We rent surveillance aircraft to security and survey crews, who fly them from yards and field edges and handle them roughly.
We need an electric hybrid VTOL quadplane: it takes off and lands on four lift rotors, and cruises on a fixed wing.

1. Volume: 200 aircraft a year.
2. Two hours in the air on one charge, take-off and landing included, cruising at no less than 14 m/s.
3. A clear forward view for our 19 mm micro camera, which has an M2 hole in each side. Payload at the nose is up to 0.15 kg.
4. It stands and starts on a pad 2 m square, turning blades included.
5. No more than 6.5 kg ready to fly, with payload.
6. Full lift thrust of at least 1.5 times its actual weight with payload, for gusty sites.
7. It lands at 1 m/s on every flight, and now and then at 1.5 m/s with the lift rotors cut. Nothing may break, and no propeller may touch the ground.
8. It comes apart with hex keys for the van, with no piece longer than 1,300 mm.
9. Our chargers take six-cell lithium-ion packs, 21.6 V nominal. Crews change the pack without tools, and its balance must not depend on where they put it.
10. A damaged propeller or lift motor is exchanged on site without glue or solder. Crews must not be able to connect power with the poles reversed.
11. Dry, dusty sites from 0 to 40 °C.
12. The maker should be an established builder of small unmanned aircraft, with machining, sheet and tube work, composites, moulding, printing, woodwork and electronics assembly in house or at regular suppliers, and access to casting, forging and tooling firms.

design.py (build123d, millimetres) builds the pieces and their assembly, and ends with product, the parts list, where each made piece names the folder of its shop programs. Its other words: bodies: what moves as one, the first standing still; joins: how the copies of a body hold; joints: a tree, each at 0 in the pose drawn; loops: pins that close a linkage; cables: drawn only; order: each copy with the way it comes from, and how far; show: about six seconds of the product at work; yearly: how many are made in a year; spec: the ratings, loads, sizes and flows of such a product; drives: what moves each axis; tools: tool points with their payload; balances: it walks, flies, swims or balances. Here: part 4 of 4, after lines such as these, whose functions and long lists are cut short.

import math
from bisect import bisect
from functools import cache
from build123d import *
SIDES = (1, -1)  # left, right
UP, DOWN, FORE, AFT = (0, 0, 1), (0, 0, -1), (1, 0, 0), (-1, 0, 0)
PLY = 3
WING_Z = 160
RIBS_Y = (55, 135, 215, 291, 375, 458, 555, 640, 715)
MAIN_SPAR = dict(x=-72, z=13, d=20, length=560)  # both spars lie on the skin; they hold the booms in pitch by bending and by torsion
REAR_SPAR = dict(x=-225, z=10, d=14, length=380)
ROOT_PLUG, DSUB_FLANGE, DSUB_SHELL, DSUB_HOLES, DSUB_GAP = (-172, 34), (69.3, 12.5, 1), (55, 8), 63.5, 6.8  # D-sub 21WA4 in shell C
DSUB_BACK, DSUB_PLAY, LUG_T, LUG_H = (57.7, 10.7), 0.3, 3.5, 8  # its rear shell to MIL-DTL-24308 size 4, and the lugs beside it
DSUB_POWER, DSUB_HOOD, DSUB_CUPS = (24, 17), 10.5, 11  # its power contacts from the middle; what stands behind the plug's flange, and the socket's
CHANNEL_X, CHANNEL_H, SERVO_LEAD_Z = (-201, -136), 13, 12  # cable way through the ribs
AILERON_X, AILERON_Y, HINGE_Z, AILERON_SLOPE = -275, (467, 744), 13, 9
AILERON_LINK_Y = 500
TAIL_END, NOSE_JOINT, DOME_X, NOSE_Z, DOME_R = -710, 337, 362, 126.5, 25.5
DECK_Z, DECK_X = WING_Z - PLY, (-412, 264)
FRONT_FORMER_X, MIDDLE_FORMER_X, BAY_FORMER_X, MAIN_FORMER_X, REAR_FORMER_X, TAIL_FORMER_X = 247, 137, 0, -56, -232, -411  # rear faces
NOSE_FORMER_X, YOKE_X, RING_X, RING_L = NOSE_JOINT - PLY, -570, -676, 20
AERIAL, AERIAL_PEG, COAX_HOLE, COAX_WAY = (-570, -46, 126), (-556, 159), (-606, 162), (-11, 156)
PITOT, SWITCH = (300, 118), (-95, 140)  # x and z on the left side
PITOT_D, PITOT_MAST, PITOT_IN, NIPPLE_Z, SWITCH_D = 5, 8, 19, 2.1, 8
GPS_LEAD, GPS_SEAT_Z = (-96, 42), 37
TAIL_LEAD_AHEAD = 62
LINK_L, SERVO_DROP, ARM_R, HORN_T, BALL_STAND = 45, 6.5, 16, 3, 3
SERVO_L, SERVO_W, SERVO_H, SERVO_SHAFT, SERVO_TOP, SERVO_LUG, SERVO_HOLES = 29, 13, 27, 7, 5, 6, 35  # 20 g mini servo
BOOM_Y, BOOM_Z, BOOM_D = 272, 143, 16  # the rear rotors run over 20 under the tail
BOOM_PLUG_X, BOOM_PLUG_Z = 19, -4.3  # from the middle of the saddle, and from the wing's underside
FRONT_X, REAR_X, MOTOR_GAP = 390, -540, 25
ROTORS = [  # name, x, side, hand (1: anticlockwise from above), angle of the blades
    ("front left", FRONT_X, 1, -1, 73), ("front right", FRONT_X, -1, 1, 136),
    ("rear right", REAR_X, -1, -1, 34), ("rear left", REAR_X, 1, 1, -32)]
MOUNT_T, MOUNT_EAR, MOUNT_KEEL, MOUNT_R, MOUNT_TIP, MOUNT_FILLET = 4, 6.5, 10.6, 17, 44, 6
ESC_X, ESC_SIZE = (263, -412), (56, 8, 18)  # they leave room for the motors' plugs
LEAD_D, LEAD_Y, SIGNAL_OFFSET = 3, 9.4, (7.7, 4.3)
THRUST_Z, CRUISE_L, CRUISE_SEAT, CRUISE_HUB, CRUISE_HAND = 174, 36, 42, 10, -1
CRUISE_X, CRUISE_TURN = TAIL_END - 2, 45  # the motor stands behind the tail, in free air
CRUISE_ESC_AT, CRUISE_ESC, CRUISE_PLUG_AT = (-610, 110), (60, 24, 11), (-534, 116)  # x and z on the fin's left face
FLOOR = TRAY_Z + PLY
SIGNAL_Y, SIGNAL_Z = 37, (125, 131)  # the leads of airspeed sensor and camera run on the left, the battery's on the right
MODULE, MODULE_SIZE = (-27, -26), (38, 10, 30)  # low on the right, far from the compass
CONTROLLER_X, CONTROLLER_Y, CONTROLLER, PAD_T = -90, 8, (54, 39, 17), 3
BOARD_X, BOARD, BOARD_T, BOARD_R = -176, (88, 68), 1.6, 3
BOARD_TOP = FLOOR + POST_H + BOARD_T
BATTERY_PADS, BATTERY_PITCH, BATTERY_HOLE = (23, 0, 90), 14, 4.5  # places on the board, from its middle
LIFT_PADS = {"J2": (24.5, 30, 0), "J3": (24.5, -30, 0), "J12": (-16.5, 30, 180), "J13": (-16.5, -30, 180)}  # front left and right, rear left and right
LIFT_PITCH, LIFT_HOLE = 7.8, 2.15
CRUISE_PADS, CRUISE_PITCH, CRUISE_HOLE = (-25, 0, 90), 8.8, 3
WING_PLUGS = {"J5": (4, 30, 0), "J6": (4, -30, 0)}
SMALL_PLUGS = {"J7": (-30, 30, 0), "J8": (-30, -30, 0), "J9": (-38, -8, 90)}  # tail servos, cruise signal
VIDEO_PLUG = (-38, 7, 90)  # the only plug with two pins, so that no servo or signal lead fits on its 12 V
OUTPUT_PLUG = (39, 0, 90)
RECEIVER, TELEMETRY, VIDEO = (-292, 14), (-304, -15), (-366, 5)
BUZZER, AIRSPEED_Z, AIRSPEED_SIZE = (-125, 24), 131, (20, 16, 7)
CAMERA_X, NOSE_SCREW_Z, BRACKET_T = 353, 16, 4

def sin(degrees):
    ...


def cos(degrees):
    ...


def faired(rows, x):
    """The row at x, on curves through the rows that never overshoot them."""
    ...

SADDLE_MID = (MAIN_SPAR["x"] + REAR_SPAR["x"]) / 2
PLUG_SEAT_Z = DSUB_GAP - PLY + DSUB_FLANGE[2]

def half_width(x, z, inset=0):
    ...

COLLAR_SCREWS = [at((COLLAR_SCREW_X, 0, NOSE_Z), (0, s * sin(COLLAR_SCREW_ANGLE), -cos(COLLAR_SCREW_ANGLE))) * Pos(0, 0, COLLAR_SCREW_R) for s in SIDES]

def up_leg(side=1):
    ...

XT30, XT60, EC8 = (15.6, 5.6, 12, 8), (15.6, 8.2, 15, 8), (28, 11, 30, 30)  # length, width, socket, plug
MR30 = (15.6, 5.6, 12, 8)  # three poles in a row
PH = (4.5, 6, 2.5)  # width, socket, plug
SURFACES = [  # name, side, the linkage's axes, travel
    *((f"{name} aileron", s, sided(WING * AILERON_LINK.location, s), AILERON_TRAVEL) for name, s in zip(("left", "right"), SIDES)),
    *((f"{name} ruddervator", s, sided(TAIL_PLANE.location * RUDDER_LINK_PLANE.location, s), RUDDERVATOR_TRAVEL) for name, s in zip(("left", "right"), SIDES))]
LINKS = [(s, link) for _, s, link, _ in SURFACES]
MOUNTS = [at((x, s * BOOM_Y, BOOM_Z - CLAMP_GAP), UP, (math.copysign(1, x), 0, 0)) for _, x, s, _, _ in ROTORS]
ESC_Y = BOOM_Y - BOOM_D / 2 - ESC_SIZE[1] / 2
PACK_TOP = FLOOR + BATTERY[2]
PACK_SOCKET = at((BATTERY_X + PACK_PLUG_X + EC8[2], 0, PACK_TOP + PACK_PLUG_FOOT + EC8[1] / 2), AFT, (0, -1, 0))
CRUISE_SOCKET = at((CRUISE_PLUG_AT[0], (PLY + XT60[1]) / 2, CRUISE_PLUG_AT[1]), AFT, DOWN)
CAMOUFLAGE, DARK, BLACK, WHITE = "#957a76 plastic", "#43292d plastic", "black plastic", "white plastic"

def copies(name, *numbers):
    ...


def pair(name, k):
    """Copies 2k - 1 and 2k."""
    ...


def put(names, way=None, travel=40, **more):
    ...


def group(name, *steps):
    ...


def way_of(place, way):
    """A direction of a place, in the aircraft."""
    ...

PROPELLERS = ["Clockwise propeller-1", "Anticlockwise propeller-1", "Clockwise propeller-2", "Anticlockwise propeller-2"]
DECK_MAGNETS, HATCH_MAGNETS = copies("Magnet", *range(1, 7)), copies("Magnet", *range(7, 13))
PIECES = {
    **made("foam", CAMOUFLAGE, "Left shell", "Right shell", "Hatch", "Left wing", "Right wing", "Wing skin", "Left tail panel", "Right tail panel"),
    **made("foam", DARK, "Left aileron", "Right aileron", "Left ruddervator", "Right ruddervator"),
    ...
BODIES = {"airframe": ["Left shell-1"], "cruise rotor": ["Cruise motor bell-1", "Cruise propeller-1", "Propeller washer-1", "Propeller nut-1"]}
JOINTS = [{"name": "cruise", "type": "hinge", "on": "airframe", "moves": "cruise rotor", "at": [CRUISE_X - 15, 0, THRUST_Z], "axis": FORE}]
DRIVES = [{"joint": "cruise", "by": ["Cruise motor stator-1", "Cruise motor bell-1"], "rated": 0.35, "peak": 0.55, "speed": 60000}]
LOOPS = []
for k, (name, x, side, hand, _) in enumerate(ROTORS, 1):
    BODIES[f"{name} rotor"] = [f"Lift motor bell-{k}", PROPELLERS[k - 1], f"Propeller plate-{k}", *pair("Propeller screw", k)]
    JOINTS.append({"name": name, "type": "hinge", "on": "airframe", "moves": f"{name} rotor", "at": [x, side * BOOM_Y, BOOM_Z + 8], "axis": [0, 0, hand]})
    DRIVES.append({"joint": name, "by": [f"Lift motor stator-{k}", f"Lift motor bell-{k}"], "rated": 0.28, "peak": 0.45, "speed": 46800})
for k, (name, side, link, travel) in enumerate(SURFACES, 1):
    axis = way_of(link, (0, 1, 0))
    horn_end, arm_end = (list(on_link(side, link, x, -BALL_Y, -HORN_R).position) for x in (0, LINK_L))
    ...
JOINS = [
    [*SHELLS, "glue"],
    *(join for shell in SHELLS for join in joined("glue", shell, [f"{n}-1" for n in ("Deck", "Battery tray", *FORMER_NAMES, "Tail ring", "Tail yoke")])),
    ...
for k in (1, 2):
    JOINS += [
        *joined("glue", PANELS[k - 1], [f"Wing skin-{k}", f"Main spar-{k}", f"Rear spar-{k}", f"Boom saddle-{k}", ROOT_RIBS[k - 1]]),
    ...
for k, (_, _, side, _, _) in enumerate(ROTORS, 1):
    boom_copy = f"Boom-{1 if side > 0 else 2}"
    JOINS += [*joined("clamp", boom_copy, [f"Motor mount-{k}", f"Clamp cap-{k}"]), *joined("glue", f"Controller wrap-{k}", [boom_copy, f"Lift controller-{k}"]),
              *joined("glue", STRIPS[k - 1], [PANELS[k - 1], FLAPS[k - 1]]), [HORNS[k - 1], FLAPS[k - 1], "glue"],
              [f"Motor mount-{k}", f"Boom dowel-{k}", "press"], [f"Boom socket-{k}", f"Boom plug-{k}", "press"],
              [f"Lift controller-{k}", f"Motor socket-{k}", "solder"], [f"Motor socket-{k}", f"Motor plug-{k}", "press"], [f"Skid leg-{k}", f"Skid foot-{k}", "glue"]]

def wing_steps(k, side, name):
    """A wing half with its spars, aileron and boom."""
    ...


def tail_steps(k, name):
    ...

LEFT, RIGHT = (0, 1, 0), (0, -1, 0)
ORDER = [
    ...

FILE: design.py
    *(put(pair(name, k), -up_leg(side), 40) for k, side in enumerate(SIDES, 1) for name in ("Skid leg", "Skid foot")), put(pair("Skid", 1), AFT, 260),
    *tail_steps(1, "left"), *tail_steps(2, "right"),
    group("camera", put("Camera bracket-1"), put("Camera-1", FORE, 20), put("Camera screw-1", LEFT, 8), put("Camera screw-2", RIGHT, 8)),
    put("@camera", FORE, 20), put(pair("Nose screw", 1), FORE, 30),
    group("nose cap", put("Nose collar-1"), put("Nose dome-1", FORE, 10)), put("@nose cap", FORE, 45),
    *(put(f"Collar screw-{k}", way_of(place, UP), 15) for k, place in enumerate(COLLAR_SCREWS, 1)),
    put("Rear cover-1", UP, 20), put("Cover screw-1", UP, 25),
    wing_steps(1, 1, "left"), wing_steps(2, -1, "right"),
    group("wing", put("@left wing"), put("Antenna base-1", UP, 10), put("Satellite antenna-1", UP, 10), put(["Main joiner-1", "Rear joiner-1"], RIGHT, 160), put("@right wing", RIGHT, 160)),
    put("@wing", UP, 60), put(copies("Wing screw", 1, 2, 3, 4), UP, 50),
    group("pack", put("Battery-1"), put("Battery ribbon-1", in_place="wound"), put("Battery socket-1", UP, 10)),
    put("@pack", UP, 80), put("Battery plug-1", AFT, 14),  # it goes down ahead of the wing, between its stops and into its open straps
    group("hatch", put("Hatch-1"), put("Hatch grip-1", UP, 10), put(HATCH_MAGNETS, DOWN, 10)), put("@hatch", UP, 20),
    put(PROPELLERS, UP, 15), put(copies("Propeller plate", 1, 2, 3, 4), UP, 10), put(copies("Propeller screw", *range(1, 9)), UP, 15),
    put("Cruise propeller-1", AFT, 25), put("Propeller washer-1", AFT, 12), put("Propeller nut-1", AFT, 12),
]


def cable(d, finish, first, *points, last):
    """A cable in the airframe through points; first and last are its directions at the ends, and between them it follows its neighbours."""
    points = [Vector(p) for p in points]
    ways = [Vector(first), *((c - b).normalized() / (c - b).length + (b - a).normalized() / (b - a).length for a, b, c in zip(points, points[1:], points[2:])), Vector(last)]
    return {"d": d, "finish": finish, "through": [["airframe", list(p), list(way.normalized())] for p, way in zip(points, ways)]}


def loom(d, finishes, first, *points, last):
    """Wires that lie side by side along one way."""
    wires, spread = [[] for _ in finishes], d / 2 / sin(180 / len(finishes))
    side = Vector(0.6, 0.64, 0.48)
    for _, point, way in cable(d, None, first, *points, last=last)["through"]:
        side = (side - Vector(way) * side.dot(Vector(way))).normalized()
        for k, wire in enumerate(wires):
            turn = 360 * k / len(finishes)
            wire.append(["airframe", list(Vector(point) + (side * cos(turn) + Vector(way).cross(side) * sin(turn)) * spread), way])
    return [{"d": d, "finish": finish, "through": wire} for finish, wire in zip(finishes, wires)]


def twisted(d, path, start, end):
    """The points of two wires that wind round a path toward the tail, from one angle to another; at 0 the first lies on top."""
    count, wires = round(abs(end - start) / 45), [[] for _ in SIDES]
    for k in range(count + 1):
        x, y, z = faired(path[::-1], path[0][0] + k * (path[-1][0] - path[0][0]) / count)
        angle = start + k * (end - start) / count
        for wire, s in zip(wires, SIDES):
            wire.append((x, y + s * 0.55 * d * sin(angle), z + s * 0.55 * d * cos(angle)))
    return wires


def plug_top(place, height, dx=0):
    return (BOARD_X + place[0] + dx, place[1], BOARD_TOP + height)


PH_H = PH[1] + PH[2]
RED, DARK_RED, SLEEVE, SIGNAL = "red silicone", "#4e1c20 plastic", "black rubber", "white plastic"
POWER_PAIR, SERVO_LEAD, DATA_LEAD = (RED, SLEEVE), ("brown plastic", "red plastic", "orange plastic"), (BLACK, "red plastic", SIGNAL)
FOUR_WIRE_LEAD, ANTENNA_LEAD = (*DATA_LEAD, "yellow plastic"), [SLEEVE] * 6
CONTROLLER_TOP = FLOOR + PAD_T + CONTROLLER[2] - 3


HOOD_Y, HOOD_Z, CUPS_Z = ROOT_PLUG[1] + DSUB_BACK[1] / 2, WING_Z + PLUG_SEAT_Z + 4, DECK_Z - DSUB_CUPS


def wing_cables(side):
    """Plus, minus and a signal wire to each lift controller, three phases to each motor, and the leads of both servos; they part at the wing's root and at the saddle."""
    def flip(*points):
        return [(x, side * y, z) for x, y, z in points]
    cables, (root_x, root_y), socket_z, outward = [], ROOT_PLUG, WING_Z + BOOM_PLUG_Z, (0, side, 0)
    for way, pads, esc_x, motor_x, clamp_x in ((1, "J2", ESC_X[0], FRONT_X, MAIN_SPAR["x"]), (-1, "J12", ESC_X[1], REAR_X, REAR_SPAR["x"])):
        along, end_x, back_x = (way, 0, 0), esc_x - way * ESC_SIZE[0] / 2, SADDLE_MID + way * BOOM_PLUG_X
        for pole, contact in zip(SIDES, DSUB_POWER):
            cables.append(cable(LEAD_D, POWER_PAIR[pole < 0], UP, *flip(plug_top(LIFT_PADS[pads], 0, way * pole * LIFT_PITCH / 2), (root_x + way * contact, root_y, CUPS_Z)), last=UP))
        wires = [(LEAD_D, DARK_RED, DSUB_POWER[0], 8.5, -4.5, LEAD_Y, LEAD_D / 2), (LEAD_D, SLEEVE, DSUB_POWER[1], 5, 0, LEAD_Y, -LEAD_D / 2), (1.6, SLEEVE, 10, 2, 4.5, *SIGNAL_OFFSET)]
        for d, finish, contact, lane, pin, beside, above in wires:
            x, lane_x, plug_x = root_x + way * contact, SADDLE_MID + way * lane, back_x + way * (XT30[2] + XT30[3])
            cables.append(cable(d, finish, outward, *flip((x, HOOD_Y, HOOD_Z), (x, RIBS_Y[0], HOOD_Z - 0.5), (lane_x, RIBS_Y[2] - 25, WING_Z + 6), (lane_x, RIBS_Y[2] + 6, WING_Z + 6),
                                                          (lane_x, BOOM_Y - 24, socket_z + 0.5), (lane_x, BOOM_Y + pin - 11, socket_z), (back_x, BOOM_Y + pin, socket_z)), last=along))
            run = [(plug_x, BOOM_Y + pin, socket_z), (plug_x + way * (11 + pin / 2), BOOM_Y - 8 + pin / 2, socket_z - 1.5 + above / 2), (clamp_x - way * 9, BOOM_Y - 21, BOOM_Z + 4 + above),
                   (clamp_x + way * 10, BOOM_Y - 20.5, BOOM_Z + above), (clamp_x + way * 32, BOOM_Y - 15.5, BOOM_Z + above)]
            cables.append(cable(d, finish, along, *flip(*run, *((a, BOOM_Y - beside, BOOM_Z + above) for a in (clamp_x + way * 58, clamp_x + way * 66, end_x))), last=along))
        for k in (-1, 0, 1):
            angle, z = 50 - 11 * k, BOOM_Z + 1.8
            cables.append(cable(LEAD_D, SLEEVE, along, *flip(
                (esc_x + way * (ESC_SIZE[0] / 2 + MR30[2] + MR30[3]), ESC_Y, BOOM_Z - 5 * k), (motor_x - way * 49, BOOM_Y - 21.2 + 3.1 * k, z), (motor_x - way * (24 + k), BOOM_Y - 21.2 + 3.1 * k, z),
                (motor_x - way * MOUNT_R * cos(angle), BOOM_Y - MOUNT_R * sin(angle), z)), last=(way * 0.75, side * 0.66, 0)))
    for k, finish in enumerate((*SERVO_LEAD, SIGNAL, SIGNAL), -2):
        cables.append(cable(1.2, finish, UP, *flip(plug_top(WING_PLUGS["J5"], PH_H, 2 * k), (root_x + 2 * k, root_y, CUPS_Z)), last=UP))
    servo_x = AILERON_X + TAIL_LEAD_AHEAD
    cables += loom(1.2, SERVO_LEAD, outward, *flip(
        (root_x, HOOD_Y, HOOD_Z + 2), *((root_x, span, WING_Z + SERVO_LEAD_Z) for span in (RIBS_Y[0], 200, BOOM_Y, 440, 461)),
        ((servo_x + root_x) / 2, 483, WING_Z + 9), (servo_x, AILERON_LINK_Y + SERVO_TOP, WING_Z + SERVO_DROP)), last=outward)
    in_panel = [tuple((LINKS[2][1] * Pos(TAIL_LEAD_AHEAD, y, -SERVO_DROP + 0.5)).position) for y in (-74, -60, -30, SERVO_TOP)]
    x, y, z = plug_top(SMALL_PLUGS["J7"], PH_H)
    return cables + loom(1.2, SERVO_LEAD, UP, *flip(
        (x, y, z), (x - 4, y - 1, 134), (x - 16, y - 3, 145), (-245, 26, 147), (-330, 22, 149), (-392, 17, 148.5), (-408, 16, 148), (-425, 16, 158), (-440, 16, 164), (-460, 16, 164), (-508, 16, 164), *in_panel),
        last=way_of(LINKS[2 + (side < 0)][1], outward))


# Supply rails
#   21.6 V (25.2 full), 125 A with all five motors at their peak: battery (180 A), EC8 plug (150 A), power module with the 150 A fuse, two 8 AWG wires soldered into the distribution board.
#     Four lift outlets, 22 A each: a 16 AWG pair by two 30 A contacts of the wing's plug and an XT30 at the saddle to each 40 A controller; an MR30 and three 16 AWG phases to its motor.
#     Cruise outlet, 34 A: a 14 AWG pair by an XT60 on the fin to the 50 A cruise controller; three 14 AWG phases to the cruise motor.
#   6 V, two rails of 3 A, each from its own converter: the left aileron and ruddervator servos on one, the right ones on the other; a servo stalls at 1.4 A.
#   12 V, 0.5 A, from the third converter, by a two-pin plug of its own: the video transmitter, which feeds the camera through the video cable.
#   5 V, 3 A, from the power module: the flight controller, and from its ports receiver, telemetry, satellite antenna, airspeed sensor, switch and buzzer.
# The cruise motor joins its controller by bullet plugs, and each servo its lead by a plug in its pocket; these aren't drawn
# Signals: the controller's nine outputs reach the board by one cable, and leave it to five speed controllers and four servos.
#   The wing's two plugs mate by themselves as it is lowered on its guide pins; the left one also carries the satellite antenna's lead.
#   Besides ground and 5 V, the power module's lead carries voltage and current, the telemetry radio's TX and RX, and the antenna's TX, RX and the compass's SDA and SCL.
# Stopping: the safety switch, or the pilot's stop switch, cuts all motor outputs; the battery plug isolates. There are no brakes or encoders.
CABLES = [*wing_cables(1), *wing_cables(-1)]
PACK_BACK, PACK_LEAD_Z = PACK_SOCKET.position.X, PACK_SOCKET.position.Z
MODULE_FRONT, MODULE_REAR = (MODULE[0] + end * MODULE_SIZE[0] / 2 for end in SIDES)
# The battery's leads keep to the right side, twisted before and behind the power module, so that their field cancels at the compass
PACK_LEAD_D, MODULE_LEAD_Z = 6.3, 118
OVER_PACK = [(104, 0.5, 164.5), (81, -20.5, 164.5), (65, -38, 153)], [(107, -9.5, 166), (86, -24, 164), (71.5, -40, 151)]
TO_BOARD = [(-128.5, -14, 129), (-145, -1.5, 124.5)], [(-135, -22.5, 128), (-148, -12, 121.5)]
TO_MODULE = twisted(PACK_LEAD_D, [(45, -42.5, 130), (23, -37.5, 124), (MODULE_FRONT, MODULE[1], MODULE_LEAD_Z)], 0, 180)
FROM_MODULE = twisted(PACK_LEAD_D, [(MODULE_REAR, MODULE[1], MODULE_LEAD_Z), (-80, -29.5, 115.5), (-110.5, -29.5, 123.5)], 180, 360)
for pole, finish, over_pack, to_module, from_module, to_board in zip(SIDES, POWER_PAIR, OVER_PACK, TO_MODULE, FROM_MODULE, TO_BOARD):
    y = pole * BATTERY_PITCH / 2
    CABLES += [
        cable(PACK_LEAD_D, finish, FORE, (PACK_BACK, y, PACK_LEAD_Z), (PACK_BACK + 15, y, PACK_TOP + 1), last=(0.7, 0, -0.7)),
        cable(PACK_LEAD_D, finish, (-1, -0.1, 0), (PACK_BACK - EC8[2] - EC8[3], y, PACK_LEAD_Z), *over_pack, *to_module, last=Vector(to_module[-1]) - Vector(to_module[-2]) + 8 * Vector(AFT)),
        cable(PACK_LEAD_D, finish, Vector(from_module[1]) - Vector(from_module[0]) + 8 * Vector(AFT), *from_module, *to_board, (BOARD_X + BATTERY_PADS[0], y, BOARD_TOP), last=(-0.1, 0.05, -1))]
ESC_FRONT, ESC_REAR = (CRUISE_ESC_AT[0] + end * CRUISE_ESC[0] / 2 for end in SIDES)
ESC_SIDE, XT60_Y = (PLY + CRUISE_ESC[2]) / 2, CRUISE_SOCKET.position.Y
CONTROLLER_REAR = CONTROLLER_X - CONTROLLER[0] / 2
SENSOR_X, NIPPLE_Y = FRONT_FORMER_X + PLY + AIRSPEED_SIZE[2] / 2, half_width(*PITOT) - PITOT_IN
for d, finish, dz in ((3.6, RED, 3.6), (3.6, SLEEVE, -3.6), (1.6, SIGNAL, 0)):
    CABLES.append(cable(d, finish, AFT, (CRUISE_PLUG_AT[0] - XT60[2] - XT60[3], XT60_Y, CRUISE_PLUG_AT[1] + dz), (ESC_FRONT, ESC_SIDE, CRUISE_ESC_AT[1] + dz), last=AFT))
for pole, finish in zip(SIDES, POWER_PAIR):
    y = pole * 1.9
    CABLES += [
        cable(3.6, finish, UP, (BOARD_X + CRUISE_PADS[0], pole * CRUISE_PITCH / 2, BOARD_TOP), (-205, pole * 3, 135), (-218, y, 145.5), (-240, y, 146.5), (-330, y - 2, 150), (-385, y, 149), (-410, y, 146.3),
              (-432, y, 142.5), (-452, y + 1.5, 132.5), (-474, 6, 121 + 3 * pole), (CRUISE_PLUG_AT[0], XT60_Y, CRUISE_PLUG_AT[1] + 3.6 * pole), last=AFT),
        cable(4, "clear silicone", RIGHT, (PITOT[0], NIPPLE_Y, PITOT[1] + pole * NIPPLE_Z), (PITOT[0] - 14, 2.4 * pole + 1, 115 + 1.5 * pole), (SENSOR_X + 13, 2.6 * pole, 111),
              (SENSOR_X, 2.6 * pole, AIRSPEED_Z - AIRSPEED_SIZE[1] / 2), last=(-0.15, 0, 1))]  # total and static pressure
for k in (-1, 0, 1):
    CABLES.append(cable(3.6, SLEEVE, AFT, (ESC_REAR, ESC_SIDE, CRUISE_ESC_AT[1] + 6 * k), (-680, ESC_SIDE - 4 * k + 2, 116 + 2 * k), (CRUISE_X + 2, ESC_SIDE - 4 * k + 1, 134),
                        (CRUISE_X - 2.8, ESC_SIDE - 4 * k, THRUST_Z - math.sqrt(17.5 ** 2 - (ESC_SIDE - 4 * k) ** 2)), last=UP))
CABLES += [
    cable(1.6, SIGNAL, UP, plug_top(SMALL_PLUGS["J9"], PH_H), (-217, -8, 138), (-229, -8, 146), (-250, -9, 148), (-330, -11, 151), (-409, -6, 149), (-432, -5, 143.5), (-452, -3.5, 132), (-476, 1.5, 120.5),
          (-502, 4.5, 118), (CRUISE_PLUG_AT[0], XT60_Y, CRUISE_PLUG_AT[1]), last=AFT),
    *loom(1.3, POWER_PAIR, UP, plug_top(VIDEO_PLUG, PH_H), (-217, VIDEO_PLUG[1], 137), (-229, 7, 145), (-250, 6, 145), (-290, 1, 142), (VIDEO[0] + 15, 2, 140.5), last=AFT),
    cable(4, "grey plastic", UP, (CONTROLLER_X - 14, CONTROLLER_Y + 12, CONTROLLER_TOP), (-108, 19, 130), (-120, 15, 135), (-132, 10, 130), (BOARD_X + OUTPUT_PLUG[0], 8, BOARD_TOP + PH_H), last=DOWN),
    *loom(1.3, FOUR_WIRE_LEAD, LEFT, (MODULE[0] - 10, MODULE[1] + MODULE_SIZE[1] / 2, 127), (-46, -10, 129), (-68, -5, 129), (CONTROLLER_X + 14, CONTROLLER_Y - 12, CONTROLLER_TOP), last=DOWN),
    *loom(1, DATA_LEAD, LEFT, (SENSOR_X, AIRSPEED_SIZE[0] / 2, AIRSPEED_Z - 4), (257, 27, 126), *((x, SIGNAL_Y, SIGNAL_Z[0]) for x in (249, 240, 190, -20)), (-56, 35, 126), (-69, 26, 127),
          (CONTROLLER_X + 14, CONTROLLER_Y + 12, CONTROLLER_TOP), last=DOWN),
    *loom(1.2, (BLACK, "red plastic", "yellow plastic"), AFT, (CAMERA_X - 7, 0, NOSE_Z), (330, 0, NOSE_Z), (295, 14, 134), (266, 32, 132), *((x, SIGNAL_Y, SIGNAL_Z[1]) for x in (250, 240, 190, 100, -56)),
          (-190, 39, 134), (-231, 34, 146), (-300, 30, 146), (-352, 24, 141), (VIDEO[0], VIDEO[1] + 12, 140), last=RIGHT),
    *loom(1, ANTENNA_LEAD, DOWN, (*GPS_LEAD, WING_Z + GPS_SEAT_Z), (*GPS_LEAD, 186), (-106, 45, 176), (-140, 49, 177), (-160, 48, 175), (ROOT_PLUG[0] + 5, HOOD_Y, HOOD_Z + 4), last=RIGHT),
    *loom(1, ANTENNA_LEAD, DOWN, (ROOT_PLUG[0] + 9, ROOT_PLUG[1], CUPS_Z), (-160, 26, 139), (-140, 14, 143), (-116, 5, 141), (-96, -2, 134), (CONTROLLER_X, CONTROLLER_Y - 12, CONTROLLER_TOP), last=DOWN),
    *loom(1, DATA_LEAD, RIGHT, (SWITCH[0], half_width(*SWITCH) - 12, SWITCH[1]), (-92, 25, 135), (CONTROLLER_X, CONTROLLER_Y + 12, CONTROLLER_TOP), last=DOWN),
    *loom(1, POWER_PAIR, UP, (BUZZER[0] - 2, BUZZER[1], FLOOR + 8), (-124.5, 23, 114.5), (CONTROLLER_REAR, 22, 116), last=FORE),
    *loom(1.1, DATA_LEAD, (-1, 0, 0.5), (CONTROLLER_REAR, 2, 118), (-129, 2, 134), (-150, 4, 145), (-195, 14, 147), (-231, 15, 146), (RECEIVER[0] + 15, RECEIVER[1], 140.5), last=AFT),
    *loom(1.1, FOUR_WIRE_LEAD, UP, (CONTROLLER_X - 14, CONTROLLER_Y - 12, CONTROLLER_TOP), (-112, -8, 137), (-140, -14, 145), (-195, -15, 146), (-231, -17, 146), (TELEMETRY[0] + 22.5, TELEMETRY[1], 141), last=AFT),
    cable(2, SLEEVE, AFT, (TELEMETRY[0] - 22.5, -12, 143), (-385, -11, 143), (-410, -11, 143.5), (-480, -11, 150), (-536, -11, 154.5), (YOKE_X + 2, *COAX_WAY), (-592, -12, 159), (COAX_HOLE[0], -22, COAX_HOLE[1]),
          (COAX_HOLE[0], -31, COAX_HOLE[1] - 1), (-604, -43, 146), (-594, -46, 130), (AERIAL[0] - 9, *AERIAL[1:]), last=FORE),
]


def controls(roll=0, pitch=0, yaw=0):
    """The mixing: ailerons move against each other, ruddervators together for pitch and against each other for yaw."""
    angles = (roll, -roll, pitch + yaw, pitch - yaw)
    return {name: angle for (name, *_), angle in zip(SURFACES, angles)}


def turns(lift, cruise):
    return {**{name: 360 * lift for name, *_ in ROTORS}, "cruise": CRUISE_HAND * 360 * cruise}


product = {
    "name": "Hybrid VTOL quadplane",
    "yearly": 200,
    "pieces": PIECES, "bodies": BODIES, "joins": JOINS, "joints": JOINTS, "loops": LOOPS, "drives": DRIVES, "order": ORDER, "cables": CABLES,
    "tools": [{"on": "Nose former-1", "at": [CAMERA_X, 0, NOSE_Z], "payload_kg": 0.15}],
    "balances": True,
    "show": [
        {"move": turns(4, 0), "seconds": 1.6, "steady": True},
        {"move": {**turns(7, 3), **controls(pitch=-12)}, "seconds": 1.2, "steady": True},
        {"move": {**turns(8, 6), **controls(roll=22, yaw=18)}, "seconds": 1, "steady": True},
        {"move": {**turns(8, 9), **controls(roll=-22, yaw=-18)}, "seconds": 1.1, "steady": True},
        {"move": {**turns(8, 12), **controls(pitch=27)}, "seconds": 0.9, "steady": True},
        {"move": {**turns(10, 13), **controls()}, "seconds": 0.9, "steady": True}],
    "spec": {"grams": 5440,
             "size": [None, 1720, None], "volts": 21.6, "watts": 160, "run_hours": 2,  # in cruise at 14 m/s with payload; at 5.4 kg hovering takes 760 W, and full thrust is 1.8 times that weight
             "loads": [{"on": f"Motor mount-{k}", "newtons": 24, "way": UP, "at": list(mount.position)} for k, mount in enumerate(MOUNTS, 1)]},  # full thrust
}
